**Background**

A provincial vocational education office runs multirotor courses at its colleges. Students build, fly, crash and repair the aircraft. The office buys bare airframes by yearly tender and adds motors, electronics and batteries itself. It needs a folding quadcopter airframe of the 450 mm class that students can carry between sites.

**Goals**

- Motor axes on a 450 mm diagonal, for 10 inch propellers.
- Payload 0.4 kg at a take-off mass of 1.4 kg; bare airframe at most 500 g.
- Folds by hand, without tools, to fit a case 550 × 240 × 100 mm inside. Moving an arm takes at most 35 N at the motor.
- Each motor returns to within 5 mm of its place when unfolded.
- Standing ready, it leaves a space 120 mm wide and 140 mm high under the body, and does not tip on a 20° slope.
- Any damaged part can be replaced with hand tools. No part has left and right versions.

**Constraints**

- 100 airframes a year; cost to make about 60 euros each.
- Motors: 22-series, M3 holes on a 16 × 19 mm cross, 8 N thrust and 0.15 N m torque each.
- Battery 105 × 33 × 25 mm, held by 15 mm straps.
- Flight controller 50 × 50 × 12 mm, guarded from above. Surfaces that carry electronics must not conduct.
- Acceptance test: 49 N resting on the top.
- Firm landing: 50 N upward on one extreme end of the landing gear, or 30 N fore and aft on one side of it.
- Flown outdoors in dry weather, stored in humid rooms.

The designer's answer:

**What the case and the landing ask for**

With its arms open, the airframe is about 350 mm square over the motor seats. With 140 mm of free space beneath, it is over 200 mm tall. The case allows 240 and 100 mm, so both arms and legs must fold.

In flight each arm carries 8 N at its tip. Landing is harsher: 50 N on the end of a 200 mm skid puts 50 × 100 mm = 5 N m into one leg.

**Everything folds the same way**

X runs along the skids and Y across them. The case is long in one direction only. Folding the arms along X would make the package some 466 mm long that way, while the legs need the length in Y. So all four arms turn 45° toward Y and lie in pairs, 40 mm between axes, reaching 233 mm from the middle.

Legs folding inward would clash: their pivots are 161 mm apart and each leg is 155 mm long. Folded outward until level, they reach 243 mm, only 10 mm beyond the arms. The package is 486 × 202 × 90 mm.

**Tubes as arms and as spacers**

Moulded arms are the alternative. A 4,000 euro mould spread over 400 arms costs 40 euros a frame, most of the budget. Sawn square tube needs only a drill jig, and its flat faces let it turn between two plates and space them too.

All tubes are 12.7 mm square 6063-T6 with 0.8 mm walls. At an arm's lock hole the section modulus is about 110 mm³, so thrust gives 8 × 165 / 110 = 12 MPa. Doubling the wall would add about 150 g over the 1.7 m of tube and break the mass limit. The tubes are anodised after drilling, so the hole edges are covered too.

**Plates that can carry electronics**

Carbon plate is stiffer, but it conducts and costs more. Aluminium also conducts. FR4 glass-epoxy without copper does neither harm, and it can be drilled and routed from sheet without tooling. Centre plates, deck and gussets are 1.6 mm; the leg cheeks and the motor and clamp plates are 2 mm. Inside corners have a radius of at least 1.2 mm for a 2 mm cutter.

**An arm joint that slips by hand**

Each arm turns on an M3 screw 20 mm from the middle in X and Y. A second screw, 32 mm further out, runs in an arc slot in both plates. The slot's ends are the stops.

The lock nut adds 0.1 N m over its nylon drag, which gives about 0.1 / (0.2 × 0.003) = 167 N. Four rubbing faces at a friction of 0.2 hold 4 × 0.2 × 167 × 0.032 = 4.3 N m. That is 22 N at the motor, and over twenty times the rotor's torque.

The screws have 0.1 mm of radial clearance in each hole. At worst the tube shifts 0.2 mm one way at the pivot and 0.2 mm the other at the lock: 0.4 / 32 × 197 − 0.2 = 2.3 mm at the motor.

**Legs that cannot spread on landing**

Vertical legs would tip at about 21° sideways, taking the centre of mass at the frame's full height of 212 mm. A 15° splay adds 39 mm a side. The frame then tips first over the skid ends, at about 25°.

Splay means that landing pushes the legs toward folding. Friction alone would rely on how hard a student turns the wing nut. Instead, each leg slides 5 mm up into a notch in its two cheeks. There the lock screw sits 1.9 mm beyond the edge of the swing slot and cannot turn. To fold, the user loosens the wing nut, pulls the leg down and swings it.

The cheeks grip one cross tube that runs from side to side. Separate stubs would need more screws, since each would swivel on the single screw in its plate tab.

**Skid joint and motor seat**

The leg's end butts on the skid and takes the push. Two T gussets take the bending: 5,000 / (2 × 1.6 × 12² / 6) = 65 MPa in their stems, against about 300 MPa for the laminate.

The motor plate overhangs the tube, leaving the motor's screws free from below. One screw passes through the tube. Two pass beside it into a clamp plate, with 0.15 mm to the tube on each side, so they also keep it straight.

**Room for boards and battery**

The deck stands 23.5 mm over the upper plate on four long M3 screws. Under 49 N at its middle it sees 49 × 112 / 4 / 21 = 65 MPa and sags about 5 mm. That still clears a 12 mm controller on a 3 mm pad, which lifts it over the pivot heads. The battery lies between the deck's top nuts, at least 33.6 mm apart, or under the lower plate between the pivot nuts, where it uses some of the payload height.

Wires go through the end windows. The centre plates have no wire holes nearer the middle: the folding arms would cross them or the cross tube cover them, and a battery lead crushed there could short and burn.

**Building and repairing it**

Arms with their seats, and legs with their skids and cheeks, are built first. The upper plate lies upside down with its screws standing; cross tube, arms and lower plate drop onto them. Each leg bracket then slides along the cross tube until it stops against the plates. The deck goes on last.

To change an arm, the user takes off the deck and lifts the controller, which cover the pivot heads, then removes two screws and pulls the arm out. Plain nuts have threadlocker. Black push-on caps protect the skid ends.

**Check against the brief**

- Diagonal 450 mm: met. Neighbouring 10 inch propellers clear each other by 318 − 254 = 64 mm.
- Mass: met on estimates of 420 to 460 g; the first frame is to be weighed. With the payload, that leaves at least 540 g for motors, electronics and battery.
- Folded size: met for the bare frame, 486 × 202 × 90 mm.
- Folding force: 22 N by calculation, set between 15 and 30 N at assembly; to be tested.
- Motor return: met, 2.3 mm from hole clearances.
- Space beneath: met. With the legs latched, the lowest screw ends are 159 mm up, and the cheeks are 141 mm apart.
- Slope: met, about 25°.
- Repair and unhanded parts: met. The skids' caps, made for half-inch square tube, push on by hand; heat-shrink sleeves would need hot air as well as hand tools. Flat pieces fit either way round and the tubes are symmetrical in use.
- Motor, battery and controller fit, and non-conducting surfaces: met. The motor slots take both hole spacings.
- Controller guarded from above: met. The deck's side bulges are 52 mm long at their edges and reach about 2 mm past its corners; at 42 mm they would leave about 3 mm of each corner bare.
- Top load: met by calculation, with the deck the most stressed piece: 65 MPa at its middle, or 49 × 23 × 89 / 112 / 12 = 75 MPa with the load over a keyhole, against about 300 MPa.
- Landing: met by calculation, and to be tested. The gussets have margin, and the skids and legs see about 5,000 / 110 = 45 MPa, against about 170 MPa for their alloy. Fore and aft, the wing nut's friction is estimated to hold only 19 of the 30 N, so the cheeks are sized to do without it. The 5 N m from a skid's end tilts the leg the same way, slightly harder than 30 × 0.155 = 4.7 N m. Across the 27 mm of width left between the openings at the pivot, 1.6 mm cheeks would see about 5,000 / (2 × 27 × 1.6² / 6) = 217 MPa. At 2 mm, like the motor plates, they see about 5,000 / (2 × 27 × 2² / 6) = 139 MPa, less than half of what the laminate bears.
- Storage: anodised tube, laminate and plated or stainless fasteners serve it; to be tested.
- Cost: not costed, so the 60 euros isn't shown yet; the pieces and the assembly hours must be priced before release. Sawn tube, routed sheet, standard screws and the absence of moulds serve it.

Two weak spots remain. The tubes have no inner sleeves, so an M3 screw through one takes 0.25 N m, or 0.3 N m at the wing nuts, before the walls suffer. Students' fingers may give a wing nut more: that must be measured before release, and the legs' lock holes sleeved if they do. And a motor on its overhanging plate is estimated to rock at 120 Hz or more; 120 Hz is 7,200 rpm, within reach of a fast rotor, so vibration must be tested with the chosen motors, and the motor plate thickened if they excite it.

design.py (build123d, millimetres) builds the pieces and their assembly, and ends with product, the parts list, where each made piece names the folder of its shop programs. Its other words: bodies: what moves as one, the first standing still; joins: how the copies of a body hold; joints: a tree, each at 0 in the pose drawn; holds_by: the pair that keeps a setting, or hand, or load; lifted: off the floor for this move; flexible: thin and springy; stops: copies that meet at the end of a range; order: each copy with the way it comes from, and how far; show: about six seconds of the product at work; part_of: the larger machine; carries: the load of its use; yearly: how many are made in a year; spec: the ratings, loads, sizes and flows of such a product; turn: leaves its place by turning; drives: what moves each axis; tools: tool points with their payload.

FILE: design.py
"""Folding quadcopter airframe, 450 mm class, as it is sold: without motors or electronics.

X runs along the deck and the skids, Y along the cross tube. Four arms fold in pairs toward
the cross tube; two legs latch down in a notch, or fold out and up until they lie level.
"""
from math import cos, hypot, radians, sin, sqrt

from build123d import *


# Stock
TUBE = 12.7  # half-inch square tube
TUBE_WALL = 0.8
TUBE_CORNER = 0.4
SHEET = 1.6  # natural FR4 glass-epoxy, without copper
BLACK_SHEET = 2.0  # black FR4
INSIDE_R = 1.2  # inside corners of routed plates, for a 2 mm cutter
M3_HOLE = 3.2  # ISO 273 close fit; also the width of the slots that M3 screws ride in
M2_HOLE = 2.2  # ISO 273 close fit
LEAD_IN = {M3_HOLE: 0.3, M2_HOLE: 0.1}  # countersink at both mouths of a tube's holes; the gusset screws bear on the wall, so theirs is slight
STRAP_SLOT = 2.0
BESIDE_TUBE = 8.0  # from a tube's axis to the screws that pass beside it

# Arms
DIAGONAL = 450.0
ARM_PIVOT = 20.0  # from the middle, in X and in Y
ARM_LOCK = 32.0  # pivot to lock screw
ARM_OPEN = 45.0  # from X
ARM_FOLD = 45.0
ARM_LENGTH = 190.0
ARM_TAIL = 8.0  # tube behind the pivot
ARM_REACH = DIAGONAL / 2 - hypot(ARM_PIVOT, ARM_PIVOT)  # pivot to motor axis

# Motor plate and clamp plate, from the motor's axis
SEAT_WIDTH = 27.5
SEAT_TAIL = 46.0
SEAT_SHOULDER = 14.5
SEAT_NOSE = 16.5
SEAT_CHAMFER = 8.5
SEAT_CORNER = 1.5
SEAT_BORE = 8.5
MOTOR_BOLTS = (16.0, 19.0)  # the M3 cross of 22-series outrunners, 16 x 19
SEAT_INNER_SCREW = 40.0
SEAT_SIDE_SCREWS = 19.5
CLAMP_CORNER = 2.0
SEAT_SCREWS = [(-SEAT_INNER_SCREW, 0), (-SEAT_SIDE_SCREWS, -BESIDE_TUBE), (-SEAT_SIDE_SCREWS, BESIDE_TUBE)]

# Centre plates, from their middle
PLATE_R = 75.5
PLATE_END = 69.5
PLATE_SIDE = 60.5
PLATE_HORN = 42.5  # X at which the round corner ends
PLATE_HORN_FOOT = 38.5
EAR_END = 73.0
EAR_INNER = 16.5
EAR_OUTER = 42.5
EAR_CHAMFER = EAR_END - PLATE_END
EAR_HOLE_X = 66.5
EAR_HOLE_Y = (22.0, 35.5)
DAMPER_HOLE = 5.0
TAB_END = 70.5
TAB_ROOT = 35.0
TAB_TIP = 27.0
TAB_SCREW = 64.5
TAB_SPARE = 10.0
SIDE_SPARE = 40.0
END_ROW = 62.5
END_SLOT = 5.5
END_SLOT_Y = 12.5
END_BORE = 7.0
WINDOW_X = 46.5
WINDOW_BAR = (9.0, 35.0)
WINDOW_D = 19.0
TONGUE_X = 31.5
TONGUE_D = 9.0
BOARD_STRAP_Y = 20.0
BOARD_STRAP_LENGTH = 25.0
LOWER_SPARE = 30.0  # a small hole toward each end of the lower plate
PACK_STRAP = (16.5, 6.0)  # X and Y of the lower plate's four strap slots, clear of the cross tube and of the arms' swing
PACK_STRAP_LENGTH = 17.0  # 15 mm straps; a pack up to 33 wide lies between the pivot nuts, a wider one on its edge or on the deck

# Deck
DECK_LENGTH = 126.0
DECK_WIDTH = 40.0
DECK_GAP = 23.5  # clear height over the upper plate
DECK_BULGE = (60.0, 52.0, 53.5)  # length at its root and at its edge, width over both; covers the corners of a 50 x 50 controller
DECK_EAR = (49.0, 52.0, 60.0)  # X of its root and of its two corners
DECK_EAR_WIDTH = 51.0
POST_X = 56.0
POST_Y = 20.0
KEYHOLE_X = 33.0
KEYHOLE_BAR = (27.5, 6.0)
KEYHOLE_D = 11.5
WAVE_X = (16.0, 8.5, 4.5)  # end of the strap slot, and the two ends of its slope
WAVE_Y = (22.5, 20.5)
WAVE_BEND = 4.0

# Cross tube, legs and skids
CROSS_LENGTH = 236.0  # one tube from side to side; cable ties pass the upper plate's slots on either side of it
LEG_PIVOT_Y = 80.5
LEG_PIVOT_DROP = 22.0  # under the cross tube's axis
LEG_SPLAY = 15.0
LEG_FOLD = 75.0
LEG_LOCK = 24.5  # pivot to wing nut
LEG_LATCH = 5.0  # travel up into the notch
LEG_LENGTH = 155.0  # pivot to skid axis; the leg's end butts on the skid and takes the landing's push
SKID_LENGTH = 200.0
GUSSET_WIDTH = 12.0
GUSSET_SPAN = 61.0
GUSSET_STEM = 57.5
GUSSET_PITCH = 25.0
GUSSET_CORNER = 1.0
SKID_SCREWS = [-GUSSET_PITCH, 0, GUSSET_PITCH]
STEM_SCREWS = [GUSSET_PITCH, 2 * GUSSET_PITCH]
GUSSET_SCREWS = [(x, 0) for x in SKID_SCREWS] + [(0, y) for y in STEM_SCREWS]
SKID_CAP_WALL = 1.0
SKID_CAP_GRIP = 20.0
SKID_CAP_SQUEEZE = 0.03  # a side, once stretched on

# Cheek, from the leg's pivot: X outward, Y up
CHEEK_INNER = TAB_END - LEG_PIVOT_Y  # it butts on the plates' tabs
CHEEK_OUTER = 37.5
CHEEK_TOP = 35.5
CHEEK_KNEE = 11.0  # the sides run straight down to here
CHEEK_R = 43.0
CHEEK_CORNER = 3.0
CHEEK_SCREW_X = (-3.5, 33.0)
CHEEK_SCREWS = [(x, LEG_PIVOT_DROP + y) for x in CHEEK_SCREW_X for y in (BESIDE_TUBE, -BESIDE_TUBE)]
CHEEK_SLOT_X = 14.0
CHEEK_SLOT = (31.5, 8.5)
DROP_TIP = (18.0, 13.0)  # the teardrop window
DROP_BACK = (5.5, -3.0)
DROP_HEEL = (17.5, -6.5)
DROP_RADII = (16.5, 6.5, 25.0)  # of its back, its belly and its hollow side
DROP_HEEL_R = 3.0

# Fasteners
PAN_HEAD = {2: (4.0, 1.6), 3: (5.6, 2.4)}  # ISO 7045: across, high
CAP_HEAD = (5.5, 3.0)  # ISO 4762 M3: across, high
CAP_SOCKET = (2.5, 1.5)  # across flats, deep
CAP_EDGE = 0.3
NUT = {2: (4.0, 1.6), 3: (5.5, 2.4)}  # ISO 4032: across flats, high
LOCK_NUT_HEIGHT = 4.0  # ISO 10511 M3
LOCK_NUT_CROWN = (5.2, 4.4)
WASHER_BORE, WASHER_D, WASHER = 3.7, 11.0, 0.8  # DIN 9021, size M3.5
WING = [(2.5, 1.0), (3.5, 1.0), (10.0, 8.0), (6.0, 12.0), (2.5, 3.5)]  # one wing, before its two outer corners are rounded
WING_CORNER = 2.2
WING_THICK = 1.2
WING_BOSS = (8.0, 6.0, 3.5)  # across at its foot and at its top, high
M3, M3_PITCH = 3, 0.5
# Tightening, over the drag of any nylon ring. The screws pass straight through the thin tubes, whose walls bear these torques and no more:
# tab screws and the seats' through screws 0.25 N m; gusset screws 0.12 N m; screws beside a tube 0.1 N m; wing nuts 0.3 N m; posts 0.5 N m.
# Pivots are drawn up until they swing without rocking. Arm locks are set to slip at 15 to 30 N at the motor's axis (about 0.1 N m):
# an arm then folds by hand, and holds twenty times its rotor's torque.

# Heights: the frame stands on the inner edges of its skid caps
SKID_Z = (TUBE / 2 - TUBE_CORNER) * (cos(radians(LEG_SPLAY)) + sin(radians(LEG_SPLAY))) + TUBE_CORNER + SKID_CAP_WALL
LEG_PIVOT_Z = SKID_Z + LEG_LENGTH * cos(radians(LEG_SPLAY))
TUBE_Z = LEG_PIVOT_Z + LEG_PIVOT_DROP
FACE = TUBE / 2 + SHEET  # from a tube's axis to the outside of a plate on it
SEAT_FACE = CHEEK_FACE = TUBE / 2 + BLACK_SHEET
DECK_Z = TUBE_Z + FACE + DECK_GAP

# Holes in the tubes, along each from its origin
ARM_HOLES = [0, ARM_LOCK, ARM_REACH - SEAT_INNER_SCREW]
CROSS_HOLES = [-TAB_SCREW, TAB_SCREW]
LEG_HINGE_HOLES = [0, LEG_LOCK]
LEG_FOOT_HOLES = [LEG_LENGTH - y for y in STEM_SCREWS]

CORNERS = [(1, -1), (1, 1), (-1, 1), (-1, -1)]  # the signs of X and Y for arms 1 to 4
SIDES = [-1, 1]  # the sign of Y for legs 1 and 2
ARM_POSE = [5.0, 0.0, 0.0, 0.0]
WING_POSE = [75.0, -15.0]


def four(x, y):
    """A point and its mirror images in both axes."""
    return [(sx * x, sy * y) for sx, sy in CORNERS]


def round_inside_corners(sketch):
    """The corners that a router's cutter cannot reach into."""
    face = sketch.face()
    corners = []
    for wire in face.wires():
        edges = wire.order_edges()
        for before, after in zip(edges[-1:] + edges[:-1], edges):
            turn = (after % 0) - (before % 1)
            if turn.length > 0.02 and not face.is_inside(after @ 0 + turn.normalized() * 0.1):
                corners.append(sketch.vertices().sort_by_distance(after @ 0)[0])
    return corners


def centre_plate_sketch():
    """What both centre plates share: outline, arc slots, end windows and holes."""
    ear_root = (sqrt(PLATE_R**2 - EAR_OUTER**2), EAR_OUTER)
    horn = (PLATE_HORN, sqrt(PLATE_R**2 - PLATE_HORN**2))
    with BuildSketch() as plate:
        with BuildLine():
            Polyline((0, 0), (PLATE_END, 0), (PLATE_END, EAR_INNER), (EAR_END, EAR_INNER + EAR_CHAMFER),
                     (EAR_END, EAR_OUTER - EAR_CHAMFER), (PLATE_END, EAR_OUTER), ear_root)
            RadiusArc(ear_root, horn, -PLATE_R)
            Polyline(horn, (PLATE_HORN_FOOT, PLATE_SIDE), (TAB_ROOT / 2, PLATE_SIDE), (TAB_TIP / 2, TAB_END), (0, TAB_END), (0, 0))
        make_face()
        with BuildLine(mode=Mode.PRIVATE):
            swing = CenterArc((ARM_PIVOT, ARM_PIVOT), ARM_LOCK, ARM_OPEN, ARM_FOLD)
        SlotArc(swing, M3_HOLE, mode=Mode.SUBTRACT)
        with Locations((END_ROW, END_SLOT_Y)):
            SlotOverall(END_SLOT, M3_HOLE, mode=Mode.SUBTRACT)
        mirror(about=Plane.XZ)
        with Locations((WINDOW_X, 0)):
            Rectangle(*WINDOW_BAR, mode=Mode.SUBTRACT)
            Circle(WINDOW_D / 2, mode=Mode.SUBTRACT)
        mirror(about=Plane.YZ)
        with Locations(*four(ARM_PIVOT, ARM_PIVOT), *four(TAB_SPARE, TAB_SCREW), *[(0, s * y) for s in SIDES for y in (TAB_SCREW, SIDE_SPARE)]):
            Circle(M3_HOLE / 2, mode=Mode.SUBTRACT)
    return plate.sketch


def make_upper_plate():
    lean = (WINDOW_D - TONGUE_D) / 2 / (WINDOW_X - TONGUE_X)  # sine of the tongue's half angle
    flank = [(x - lean * d / 2, sqrt(1 - lean**2) * d / 2) for x, d in ((WINDOW_X, WINDOW_D), (TONGUE_X, TONGUE_D))]
    with BuildPart() as plate:
        with BuildSketch() as outline:
            add(centre_plate_sketch())
            with PolarLocations(0, 2):
                Polygon(*flank, *[(x, -y) for x, y in flank[::-1]], align=None, mode=Mode.SUBTRACT)
            with PolarLocations(TONGUE_X, 2):
                Circle(TONGUE_D / 2, mode=Mode.SUBTRACT)
            fillet(round_inside_corners(outline), INSIDE_R)
            with GridLocations(0, 2 * BOARD_STRAP_Y, 1, 2):
                SlotOverall(BOARD_STRAP_LENGTH, STRAP_SLOT, mode=Mode.SUBTRACT)
        extrude(amount=SHEET)
        with Locations(*four(POST_X, POST_Y), (END_ROW, 0), (-END_ROW, 0)):
            Hole(M3_HOLE / 2)
        with Locations(*[p for y in EAR_HOLE_Y for p in four(EAR_HOLE_X, y)]):
            Hole(DAMPER_HOLE / 2)
    return plate.part


def make_lower_plate():
    with BuildPart() as plate:
        with BuildSketch() as outline:
            add(centre_plate_sketch())
            fillet(round_inside_corners(outline), INSIDE_R)
            with Locations(*four(*PACK_STRAP)):
                SlotOverall(PACK_STRAP_LENGTH, STRAP_SLOT, mode=Mode.SUBTRACT)
        extrude(amount=SHEET)
        with Locations(*[p for y in EAR_HOLE_Y for p in four(EAR_HOLE_X, y)], (LOWER_SPARE, 0), (-LOWER_SPARE, 0)):
            Hole(M3_HOLE / 2)
        with Locations(*four(POST_X, POST_Y)):  # a 3 mm driver reaches the posts' heads through these
            Hole(M3_HOLE / 2)
        with PolarLocations(END_ROW, 2):
            Hole(END_BORE / 2)
    return plate.part


def deck_strap_line():
    """The middle line of a strap slot in the deck."""
    half = list(zip(WAVE_X, (WAVE_Y[0], *WAVE_Y)))
    with BuildLine() as wave:
        FilletPolyline(*half, *[(-x, y) for x, y in half[::-1]], radius=WAVE_BEND)
    return wave.wire()


def make_deck():
    side, end = DECK_WIDTH / 2, DECK_LENGTH / 2
    root, edge, bulge = (size / 2 for size in DECK_BULGE)
    with BuildPart() as deck:
        with BuildSketch() as outline:
            Polygon((0, 0), (end, 0), (end, side), (DECK_EAR[2], DECK_EAR_WIDTH / 2), (DECK_EAR[1], DECK_EAR_WIDTH / 2),
                    (DECK_EAR[0], side), (root, side), (edge, bulge), (0, bulge), align=None)
            mirror(about=Plane.XZ)
            with Locations((KEYHOLE_X, 0)):
                Rectangle(*KEYHOLE_BAR, mode=Mode.SUBTRACT)
                Circle(KEYHOLE_D / 2, mode=Mode.SUBTRACT)
            mirror(about=Plane.YZ)
            fillet(round_inside_corners(outline), INSIDE_R)
            with PolarLocations(0, 2):
                SlotArc(deck_strap_line(), STRAP_SLOT, mode=Mode.SUBTRACT)
        extrude(amount=SHEET)
        with Locations(*four(POST_X, POST_Y)):
            Hole(M3_HOLE / 2)
    return deck.part


def make_cheek():
    down = LEG_SPLAY - 90  # the way the leg points
    toe = (0, CHEEK_KNEE - sqrt(CHEEK_R**2 - (CHEEK_OUTER - CHEEK_R) ** 2))
    with BuildPart() as cheek:
        with BuildSketch() as outline:
            with BuildLine():
                Polyline(toe, (CHEEK_INNER, CHEEK_KNEE), (CHEEK_INNER, CHEEK_TOP), (CHEEK_OUTER, CHEEK_TOP), (CHEEK_OUTER, CHEEK_KNEE))
                RadiusArc((CHEEK_OUTER, CHEEK_KNEE), toe, CHEEK_R)
            make_face()
            fillet(outline.vertices().group_by(Axis.Y)[-1], CHEEK_CORNER)
            fillet(outline.vertices().sort_by(Axis.Y)[0], INSIDE_R)
            with BuildLine():
                RadiusArc(DROP_TIP, DROP_BACK, -DROP_RADII[0])
                RadiusArc(DROP_BACK, DROP_HEEL, -DROP_RADII[1])
                RadiusArc(DROP_HEEL, DROP_TIP, DROP_RADII[2])
            make_face(mode=Mode.SUBTRACT)
            for corner, radius in ((DROP_TIP, INSIDE_R), (DROP_HEEL, DROP_HEEL_R)):
                fillet(outline.vertices().sort_by_distance(corner)[0], radius)
            with Locations((CHEEK_SLOT_X, LEG_PIVOT_DROP)):
                SlotOverall(*CHEEK_SLOT, mode=Mode.SUBTRACT)
            with BuildLine(mode=Mode.PRIVATE):
                swing = CenterArc((0, 0), LEG_LOCK, down, LEG_FOLD)
            SlotArc(swing, M3_HOLE, mode=Mode.SUBTRACT)
            # The pivot's slot and the notch: pushed up into them, the leg cannot fold.
            with Locations(Rot(0, 0, down)), Locations(*[(x - LEG_LATCH / 2, 0) for x in LEG_HINGE_HOLES]):
                SlotCenterToCenter(LEG_LATCH, M3_HOLE, mode=Mode.SUBTRACT)
        extrude(amount=BLACK_SHEET)
        with Locations(*CHEEK_SCREWS):
            Hole(M3_HOLE / 2)
    return cheek.part


def make_gusset():
    with BuildPart() as gusset:
        with BuildSketch() as outline:
            Rectangle(GUSSET_SPAN, GUSSET_WIDTH)
            Rectangle(GUSSET_WIDTH, GUSSET_STEM, align=(Align.CENTER, Align.MIN))
            armpits = round_inside_corners(outline)
            fillet([v for v in outline.vertices() if v not in armpits], GUSSET_CORNER)
            fillet(round_inside_corners(outline), INSIDE_R)
        extrude(amount=SHEET)
        with Locations(*GUSSET_SCREWS):
            Hole(M2_HOLE / 2)
    return gusset.part


def make_motor_plate():
    half = [(SEAT_NOSE, SEAT_WIDTH / 2 - SEAT_CHAMFER), (SEAT_NOSE - SEAT_CHAMFER, SEAT_WIDTH / 2), (-SEAT_SHOULDER, SEAT_WIDTH / 2), (-SEAT_TAIL, TUBE / 2)]
    with BuildPart() as plate:
        with BuildSketch() as outline:
            Polygon(*half, *[(x, -y) for x, y in half[::-1]], align=None)
            fillet(outline.vertices(), SEAT_CORNER)
            with PolarLocations(sum(MOTOR_BOLTS) / 4, 4, start_angle=45):
                SlotCenterToCenter((MOTOR_BOLTS[1] - MOTOR_BOLTS[0]) / 2, M3_HOLE, mode=Mode.SUBTRACT)
        extrude(amount=BLACK_SHEET)
        Hole(SEAT_BORE / 2)
        with Locations(*SEAT_SCREWS):
            Hole(M3_HOLE / 2)
    return plate.part


def make_clamp_plate():
    half = [(-SEAT_SHOULDER, SEAT_WIDTH / 2), (-SEAT_TAIL, TUBE / 2)]
    with BuildPart() as plate:
        with BuildSketch() as outline:
            Polygon(*half, *[(x, -y) for x, y in half[::-1]], align=None)
            fillet(outline.vertices(), CLAMP_CORNER)
        extrude(amount=BLACK_SHEET)
        with Locations(*SEAT_SCREWS):
            Hole(M3_HOLE / 2)
    return plate.part


def drilled_tube(start, length, upright, across=(), d=M3_HOLE):
    """Square tube along X, with holes of d along Z and M2 holes along Y, through both walls."""
    with BuildPart() as tube:
        with BuildSketch(Plane.YZ.offset(start)):
            RectangleRounded(TUBE, TUBE, TUBE_CORNER)
            Rectangle(TUBE - 2 * TUBE_WALL, TUBE - 2 * TUBE_WALL, mode=Mode.SUBTRACT)
        extrude(amount=length)
        for x, size, turn in [(x, d, 0) for x in upright] + [(x, M2_HOLE, 90) for x in across]:
            with Locations(Rot(turn, 0, 0), Rot(turn + 180, 0, 0)), Locations((x, 0, TUBE / 2)):
                CounterSinkHole(size / 2, size / 2 + LEAD_IN[size], depth=TUBE / 2, counter_sink_angle=90)
    return tube.part


def make_arm():
    return drilled_tube(-ARM_TAIL, ARM_LENGTH, ARM_HOLES)


def make_cross_tube():
    return drilled_tube(-CROSS_LENGTH / 2, CROSS_LENGTH, CROSS_HOLES)


def make_leg():
    return drilled_tube(-TUBE / 2, LEG_LENGTH, LEG_HINGE_HOLES, LEG_FOOT_HOLES)


def make_skid():
    return drilled_tube(-SKID_LENGTH / 2, SKID_LENGTH, SKID_SCREWS, d=M2_HOLE)


def make_skid_cap():
    """Push-on cap as stretched on; the tube's end lies at z = 0."""
    with BuildPart() as cap:
        for wall, top, mode in ((SKID_CAP_WALL, SKID_CAP_WALL, Mode.ADD), (-SKID_CAP_SQUEEZE, 0, Mode.SUBTRACT)):
            with BuildSketch(Plane.XY.offset(top)):
                RectangleRounded(TUBE + 2 * wall, TUBE + 2 * wall, TUBE_CORNER + wall)
            extrude(amount=-(SKID_CAP_GRIP + top), mode=mode)
    return cap.part


def make_screw(d, length):
    """ISO 7045 pan head screw with a cross recess."""
    across, high = PAN_HEAD[d]
    with BuildPart() as screw:
        Cylinder(across / 2, high, align=(Align.CENTER, Align.CENTER, Align.MIN))
        fillet(screw.edges().sort_by(Axis.Z)[-1], high / 2)
        Cylinder(d / 2, length, align=(Align.CENTER, Align.CENTER, Align.MAX))
        with BuildSketch(Plane.XY.offset(high)):
            Rectangle(d, d / 4)
            Rectangle(d / 4, d)
        extrude(amount=-high / 2, mode=Mode.SUBTRACT)
    return screw.part


def make_cap_screw(length):
    """ISO 4762 socket cap screw, M3."""
    across, high = CAP_HEAD
    flats, deep = CAP_SOCKET
    with BuildPart() as screw:
        Cylinder(across / 2, high, align=(Align.CENTER, Align.CENTER, Align.MIN))
        fillet(screw.edges().sort_by(Axis.Z)[-1], CAP_EDGE)
        Cylinder(M3 / 2, length, align=(Align.CENTER, Align.CENTER, Align.MAX))
        with BuildSketch(Plane.XY.offset(high)):
            RegularPolygon(flats / 2, 6, major_radius=False)
        extrude(amount=-deep, mode=Mode.SUBTRACT)
    return screw.part


def make_nut(d, nylon=False):
    """ISO 4032 nut, or ISO 10511 with the crown that holds its nylon ring."""
    flats, high = NUT[d]
    with BuildPart() as nut:
        with BuildSketch():
            RegularPolygon(flats / 2, 6, major_radius=False)
        extrude(amount=high)
        if nylon:
            with Locations((0, 0, high)):
                Cone(LOCK_NUT_CROWN[0] / 2, LOCK_NUT_CROWN[1] / 2, LOCK_NUT_HEIGHT - high, align=(Align.CENTER, Align.CENTER, Align.MIN))
        Hole(d / 2)
    return nut.part


def make_washer():
    with BuildPart() as washer:
        Cylinder(WASHER_D / 2, WASHER, align=(Align.CENTER, Align.CENTER, Align.MIN))
        Hole(WASHER_BORE / 2)
    return washer.part


def make_wing_nut():
    foot, top, high = WING_BOSS
    with BuildPart() as nut:
        with BuildSketch(Plane.XZ) as wings:
            Polygon(*WING, align=None)
            fillet(wings.vertices().sort_by(Axis.X)[-2:], WING_CORNER)
            mirror(about=Plane.YZ)
        extrude(amount=WING_THICK / 2, both=True)
        Cone(foot / 2, top / 2, high, align=(Align.CENTER, Align.CENTER, Align.MIN))
        Hole(M3 / 2)
    return nut.part


# Places. At a joint, Z is the axis of its screws.
FLIP = Rot(180, 0, 0)
MIDDLE = Pos(0, 0, TUBE_Z)
ARMS = [MIDDLE * Pos(sx * ARM_PIVOT, sy * ARM_PIVOT) * Rot(0, 0, 90 * (1 - sx) + sx * sy * (ARM_OPEN + fold)) for (sx, sy), fold in zip(CORNERS, ARM_POSE)]
ARM_LOCKS = [arm * Pos(ARM_LOCK, 0) for arm in ARMS]
SEATS = [arm * Pos(ARM_REACH, 0) for arm in ARMS]
SEAT_BOLTS = [seat * Pos(x, y) for seat in SEATS for x, y in SEAT_SCREWS]
TAB_BOLTS = [MIDDLE * Pos(0, y) for y in CROSS_HOLES]
POSTS = [MIDDLE * Pos(x, y) for x, y in four(POST_X, POST_Y)]
BRACKETS = [Plane((0, s * LEG_PIVOT_Y, LEG_PIVOT_Z), (0, s, 0), (s, 0, 0)).location for s in SIDES]
CHEEK_BOLTS = [Plane((0, s * (LEG_PIVOT_Y + x), LEG_PIVOT_Z + y), (0, 1, 0), (1, 0, 0)).location for s in SIDES for x, y in CHEEK_SCREWS]
LEG_DOWN = [Vector(0, s * sin(radians(LEG_SPLAY)), -cos(radians(LEG_SPLAY))) for s in SIDES]
LEG_OUT = [Vector(0, s * cos(radians(LEG_SPLAY)), sin(radians(LEG_SPLAY))) for s in SIDES]
LEGS = [Plane(bracket.position, down, (1, 0, 0)).location for bracket, down in zip(BRACKETS, LEG_DOWN)]
LEG_LOCKS = [leg * Pos(LEG_LOCK, 0) for leg in LEGS]
SKIDS = [Plane(leg.position + down * LEG_LENGTH, (-s, 0, 0), out).location for leg, down, out, s in zip(LEGS, LEG_DOWN, LEG_OUT, SIDES)]
GUSSET_BOLTS = [skid * Pos(x, y) for skid in SKIDS for x, y in GUSSET_SCREWS]


def over(places, height):
    return [place * Pos(0, 0, height) for place in places]


def under(places, depth):
    return [place * FLIP * Pos(0, 0, depth) for place in places]


if __name__ == "__main__":
    arm, motor_plate, clamp_plate = make_arm(), make_motor_plate(), make_clamp_plate()
    cheek, leg, skid, gusset, skid_cap = make_cheek(), make_leg(), make_skid(), make_gusset(), make_skid_cap()
    m3x20, m3x22, m3x25, m3x30, m2x20 = make_screw(3, 20), make_screw(3, 22), make_screw(3, 25), make_screw(3, 30), make_screw(2, 20)
    cap_m3x25 = make_cap_screw(25)
    nut, lock_nut, small_nut, washer, wing_nut = make_nut(3), make_nut(3, nylon=True), make_nut(2), make_washer(), make_wing_nut()
    assembly = Compound(children=[
        MIDDLE * Pos(0, 0, -FACE) * make_lower_plate(),  # Lower plate-1
        MIDDLE * Pos(0, 0, TUBE / 2) * make_upper_plate(),  # Upper plate-1
        MIDDLE * Rot(0, 0, 90) * make_cross_tube(),  # Cross tube-1
        *[p * m3x22 for p in over(TAB_BOLTS, FACE)],  # Tab screw
        *[p * lock_nut for p in under(TAB_BOLTS, FACE)],  # Tab nut
        Pos(0, 0, DECK_Z) * make_deck(),  # Deck-1
        *[p * m3x30 for p in under(POSTS, -TUBE / 2)],  # Post screw
        *[p * nut for h in (FACE, FACE + DECK_GAP - NUT[M3][1], FACE + DECK_GAP + SHEET) for p in over(POSTS, h)],  # Post nut
        *[p * arm for p in ARMS],  # Arm
        *[p * m3x22 for p in over(ARMS, FACE)],  # Arm pivot screw
        *[p * lock_nut for p in under(ARMS, FACE)],  # Arm pivot nut
        *[p * cap_m3x25 for p in over(ARM_LOCKS, FACE + WASHER)],  # Arm lock screw
        *[p * washer for p in over(ARM_LOCKS, FACE) + under(ARM_LOCKS, FACE)],  # Arm washer
        *[p * lock_nut for p in under(ARM_LOCKS, FACE + WASHER)],  # Arm lock nut
        *[p * motor_plate for p in over(SEATS, TUBE / 2)],  # Motor plate
        *[p * clamp_plate for p in over(SEATS, -SEAT_FACE)],  # Clamp plate
        *[p * m3x20 for p in over(SEAT_BOLTS, SEAT_FACE)],  # Seat screw
        *[p * nut for p in under(SEAT_BOLTS, SEAT_FACE)],  # Seat nut
        *[Pos(x * (CHEEK_FACE - BLACK_SHEET / 2), 0) * p * cheek for x in (1, -1) for p in over(BRACKETS, -BLACK_SHEET / 2)],  # Cheek
        *[p * m3x20 for p in under(CHEEK_BOLTS, CHEEK_FACE)],  # Cheek screw
        *[p * nut for p in over(CHEEK_BOLTS, CHEEK_FACE)],  # Cheek nut
        *[p * leg for p in LEGS],  # Leg
        *[p * m3x22 for p in under(LEGS, CHEEK_FACE)],  # Leg pivot screw
        *[p * lock_nut for p in over(LEGS, CHEEK_FACE)],  # Leg pivot nut
        *[p * m3x25 for p in under(LEG_LOCKS, CHEEK_FACE + WASHER)],  # Leg lock screw
        *[p * washer for p in over(LEG_LOCKS, CHEEK_FACE) + under(LEG_LOCKS, CHEEK_FACE)],  # Leg washer
        *[p * Rot(0, 0, turn) * wing_nut for p, turn in zip(over(LEG_LOCKS, CHEEK_FACE + WASHER), WING_POSE)],  # Wing nut
        *[p * skid for p in SKIDS],  # Skid
        *[p * Rot(0, 90 * end, 0) * Pos(0, 0, SKID_LENGTH / 2) * skid_cap for p in SKIDS for end in (1, -1)],  # Skid cap
        *[p * gusset for p in over(SKIDS, TUBE / 2) + over(SKIDS, -FACE)],  # Gusset
        *[p * m2x20 for p in over(GUSSET_BOLTS, FACE)],  # Gusset screw
        *[p * small_nut for p in under(GUSSET_BOLTS, FACE)],  # Gusset nut
    ])


def copies(name, *numbers):
    return [f"{name}-{n}" for n in numbers]


def set_of(name, count, k):
    """The copies that belong to arm or leg k, which has count of them."""
    return copies(name, *range(count * (k - 1) + 1, count * k + 1))


def put(names, way, travel=30):
    return {"put": names, "from": list(way), "travel": travel}


UP, DOWN, FRONT, BACK = (0, 0, 1), (0, 0, -1), (1, 0, 0), (-1, 0, 0)
FOUR, BOTH = (1, 2, 3, 4), (1, 2)


def arm_group(k):
    """Built upside down: the three screws stand in the motor plate, and locate the tube and the clamp plate."""
    return {"group": f"arm {k}", "steps": [
        {"put": [f"Motor plate-{k}"]},
        put(set_of("Seat screw", 3, k), UP),
        put([f"Arm-{k}"], DOWN),
        put([f"Clamp plate-{k}"], DOWN),
        put(set_of("Seat nut", 3, k), DOWN)]}


def lock_group(limb, k, washer, tip):
    """A lock screw with the washer under its head; the two go in as one."""
    return {"group": f"{limb.lower()} lock {k}", "steps": [{"put": [f"{limb} lock screw-{k}"]}, put([f"{limb} washer-{washer}"], tip)]}


def skid_group(k):
    side = SIDES[k - 1]
    return {"group": f"skid {k}", "steps": [
        {"put": [f"Skid-{k}"]},
        put([f"Skid cap-{2 * k - 1}"], (-side, 0, 0)),
        put([f"Skid cap-{2 * k}"], (side, 0, 0))]}


def leg_group(k):
    """Built on the five screws that stand in the outer gusset; the leg is pressed onto the skid while the nuts are tightened."""
    out = LEG_OUT[k - 1]
    return {"group": f"leg {k}", "steps": [
        {"put": [f"Gusset-{k}"]},
        put(set_of("Gusset screw", 5, k), out),
        put([f"@skid {k}"], -out),
        put([f"Leg-{k}"], -out),
        put([f"Gusset-{k + 2}"], -out),
        put(set_of("Gusset nut", 5, k), -out)]}


def bracket_group(k):
    """Built on the six screws that stand in the rear cheek; its nuts stay half a turn loose until it is on the cross tube."""
    return {"group": f"bracket {k}", "steps": [
        {"put": [f"Cheek-{k + 2}"]},
        put(set_of("Cheek screw", 4, k) + [f"Leg pivot screw-{k}"], BACK),
        put([f"@leg lock {k}"], BACK),
        put([f"@leg {k}"], FRONT),
        put([f"Cheek-{k}"], FRONT),
        put(set_of("Cheek nut", 4, k) + [f"Leg pivot nut-{k}", f"Leg washer-{k}"], FRONT),
        put([f"Wing nut-{k}"], FRONT)]}


def bought(name, *pieces):
    return {piece: {"bought": name} for piece in pieces}


def made(material, finish, *pieces):
    return {piece: {"folder": piece.lower().replace(" ", "_"), "material": material, "finish": finish} for piece in pieces}


LAMINATE = "FR4"  # glass-epoxy; the plates are drilled and routed as circuit boards without copper
NATURAL, BLACK = "#c6cabe", "#141416"
ALLOY = "aluminium 6063-T6"

product = {
    "name": "Folding quadcopter frame, 450 mm",
    "yearly": 100,
    "part_of": "quadcopter",  # its owner adds the motors, propellers, boards and battery
    "pieces": {
        **made(LAMINATE, f"{NATURAL} plastic", "Upper plate", "Lower plate", "Deck", "Gusset"),
        **made(LAMINATE, f"{BLACK} plastic", "Motor plate", "Clamp plate", "Cheek"),
        **made(ALLOY, "#33211a anodised", "Arm", "Cross tube", "Leg", "Skid"),
        **bought("ISO7045 M3x20", "Seat screw", "Cheek screw"),
        **bought("ISO7045 M3x22", "Tab screw", "Arm pivot screw", "Leg pivot screw"),
        **bought("ISO7045 M3x25", "Leg lock screw"),
        "Arm lock screw": {"bought": "ISO4762 M3x25", "finish": "stainless steel"},
        **bought("ISO7045 M3x30", "Post screw"),
        **bought("ISO7045 M2x20", "Gusset screw"),
        # Every plain nut is locked with medium threadlocker, which no join names
        **bought("ISO4032 M3", "Post nut", "Seat nut", "Cheek nut"),
        **bought("ISO4032 M2", "Gusset nut"),
        **bought("ISO10511 M3", "Tab nut", "Arm pivot nut", "Arm lock nut", "Leg pivot nut"),
        **{name: {"bought": "broad washer 3.7 x 11 x 0.8, DIN 9021", "material": "steel", "finish": "zinc steel", "grams": 0.53} for name in ("Arm washer", "Leg washer")},
        "Wing nut": {"bought": "wing nut M3, round wings, 18 across", "material": "steel", "finish": "zinc steel", "grams": 1.7,
                     "threads": [{"male": False, "d": M3, "pitch": M3_PITCH, "from": [0, 0, 0], "to": [0, 0, WING_BOSS[2]]}]},
        "Skid cap": {"bought": "push-on cap for half-inch square tube, 20 deep", "material": "LDPE", "finish": "#1b1c20 plastic", "grams": 1.2, "flexible": True},
    },
    # Lock nuts and wing nuts are listed with the arm or leg that carries them; they also turn on their screws to free it
    "bodies": {
        "frame": ["Lower plate-1", "Upper plate-1"],
        **{f"arm {k}": [f"Arm-{k}", f"Motor plate-{k}", f"Clamp plate-{k}", f"Arm lock screw-{k}", f"Arm lock nut-{k}", *copies("Arm washer", k, k + 4),
                        *set_of("Seat screw", 3, k), *set_of("Seat nut", 3, k)] for k in FOUR},
        **{f"leg {k}": [f"Leg-{k}", f"Skid-{k}", f"Leg pivot screw-{k}", f"Leg pivot nut-{k}", f"Leg lock screw-{k}", f"Wing nut-{k}", *copies("Leg washer", k, k + 2),
                        *copies("Gusset", k, k + 2), *set_of("Skid cap", 2, k), *set_of("Gusset screw", 5, k), *set_of("Gusset nut", 5, k)] for k in BOTH},
    },
    "joins": [
        *[[cap, f"Skid-{k}", "press"] for k in BOTH for cap in set_of("Skid cap", 2, k)],
    ],
    "joints": [
        *[{"name": f"arm {k}", "type": "hinge", "on": "frame", "moves": f"arm {k}", "at": list(place.position), "axis": [0, 0, sx * sy],
           "range": [-fold, ARM_FOLD - fold], "holds_by": [f"Arm washer-{k}", "Upper plate-1"]}
          for k, place, (sx, sy), fold in zip(FOUR, ARMS, CORNERS, ARM_POSE)],
        # A leg slides only when it is fully down, and turns only when it is out of its notch.
        *[{"name": f"leg {k}", "type": "turn-slide", "on": "frame", "moves": f"leg {k}", "at": list(place.position), "axis": list(-down), "about": [s, 0, 0],
           "range": {"slide": [0, LEG_LATCH], "turn": [0, LEG_FOLD]}, "lifted": True, "holds_by": [f"Leg washer-{k}", f"Cheek-{k}"]}
          for k, place, down, s in zip(BOTH, LEGS, LEG_DOWN, SIDES)],
    ],
    "drives": [],  # sold without motors, boards or wiring: every axis is set by hand and held by its lock nut or wing nut
    "tools": [{"on": "Deck-1", "at": [0, 0, DECK_Z + SHEET], "payload_kg": 0.4}],
    "stops": [
        *[{"joint": f"arm {k}", "at": end - fold, "between": [f"Arm lock screw-{k}", "Upper plate-1"]} for k, fold in zip(FOUR, ARM_POSE) for end in (0, ARM_FOLD)],
        *[{"joint": f"leg {k}.{way}", "at": end, "between": [f"Leg lock screw-{k}", f"Cheek-{k}"]}
          for k in BOTH for way, travel in (("turn", LEG_FOLD), ("slide", LEG_LATCH)) for end in (0, travel)],
    ],
    "order": [
        *[arm_group(k) for k in FOUR],
        *[lock_group("Arm", k, k, DOWN) for k in FOUR],
        *[lock_group("Leg", k, k + 2, FRONT) for k in BOTH],
        *[group(k) for k in BOTH for group in (skid_group, leg_group, bracket_group)],
        {"put": ["Upper plate-1"]},
        put(copies("Post screw", *FOUR), DOWN, 40),
        put(set_of("Post nut", 4, 1), UP, 40),
        put(copies("Tab screw", *BOTH) + copies("Arm pivot screw", *FOUR), UP),
        *[put([f"@arm lock {k}"], UP) for k in FOUR],
        # A flat board, with holes for the posts and pockets for the heads, is laid on the ten screws, and the whole is turned over.
        # Each tube then drops onto two standing screws, and the lower plate, washers and nuts follow.
        put(["Cross tube-1"], DOWN),
        *[put([f"@arm {k}"], DOWN) for k in FOUR],
        put(["Lower plate-1"], DOWN),
        put(set_of("Arm washer", 4, 2), DOWN),
        put(copies("Tab nut", *BOTH) + copies("Arm pivot nut", *FOUR), DOWN),
        put(copies("Arm lock nut", *FOUR), DOWN),
        # Each bracket slides along the cross tube until its cheeks stop on the plates' tabs, and is tightened there.
        *[put([f"@bracket {k}"], (0, side, 0), 60) for k, side in zip(BOTH, SIDES)],
        put(set_of("Post nut", 4, 2), UP),
        put(["Deck-1"], UP),
        put(set_of("Post nut", 4, 3), UP),
    ],
    "show": [
        {"move": {f"leg {k}.turn": LEG_FOLD for k in BOTH}, "seconds": 1.4},
        {"move": {f"arm {k}": ARM_FOLD - fold for k, fold in zip(FOUR, ARM_POSE)}, "seconds": 1.4},
        {"move": {f"arm {k}": -fold for k, fold in zip(FOUR, ARM_POSE)}, "seconds": 1.4},
        {"move": {f"leg {k}.turn": 0 for k in BOTH}, "seconds": 1.4},
        {"move": {f"leg {k}.slide": LEG_LATCH for k in BOTH}, "seconds": 0.5},
    ],
    "carries": [{"on": ["Deck-1"], "newtons": 49}],
    "spec": {
        "grams": 420,
        "loads": [
            *[{"on": f"Motor plate-{k}", "newtons": 8, "way": list(UP), "at": list(seat.position)}  # full thrust of a 10 inch propeller
              for k, seat in zip(FOUR, over(SEATS, SEAT_FACE))],
            # A firm landing at 1.4 kg: on one end of a skid, and with drift along it
            {"on": "Skid-1", "newtons": 50, "way": list(UP), "at": list((SKIDS[0] * Pos(SKID_LENGTH / 2, 0)).position)},
            {"on": "Skid-2", "newtons": 30, "way": list(BACK), "at": list(SKIDS[1].position)},
        ],
    },
}
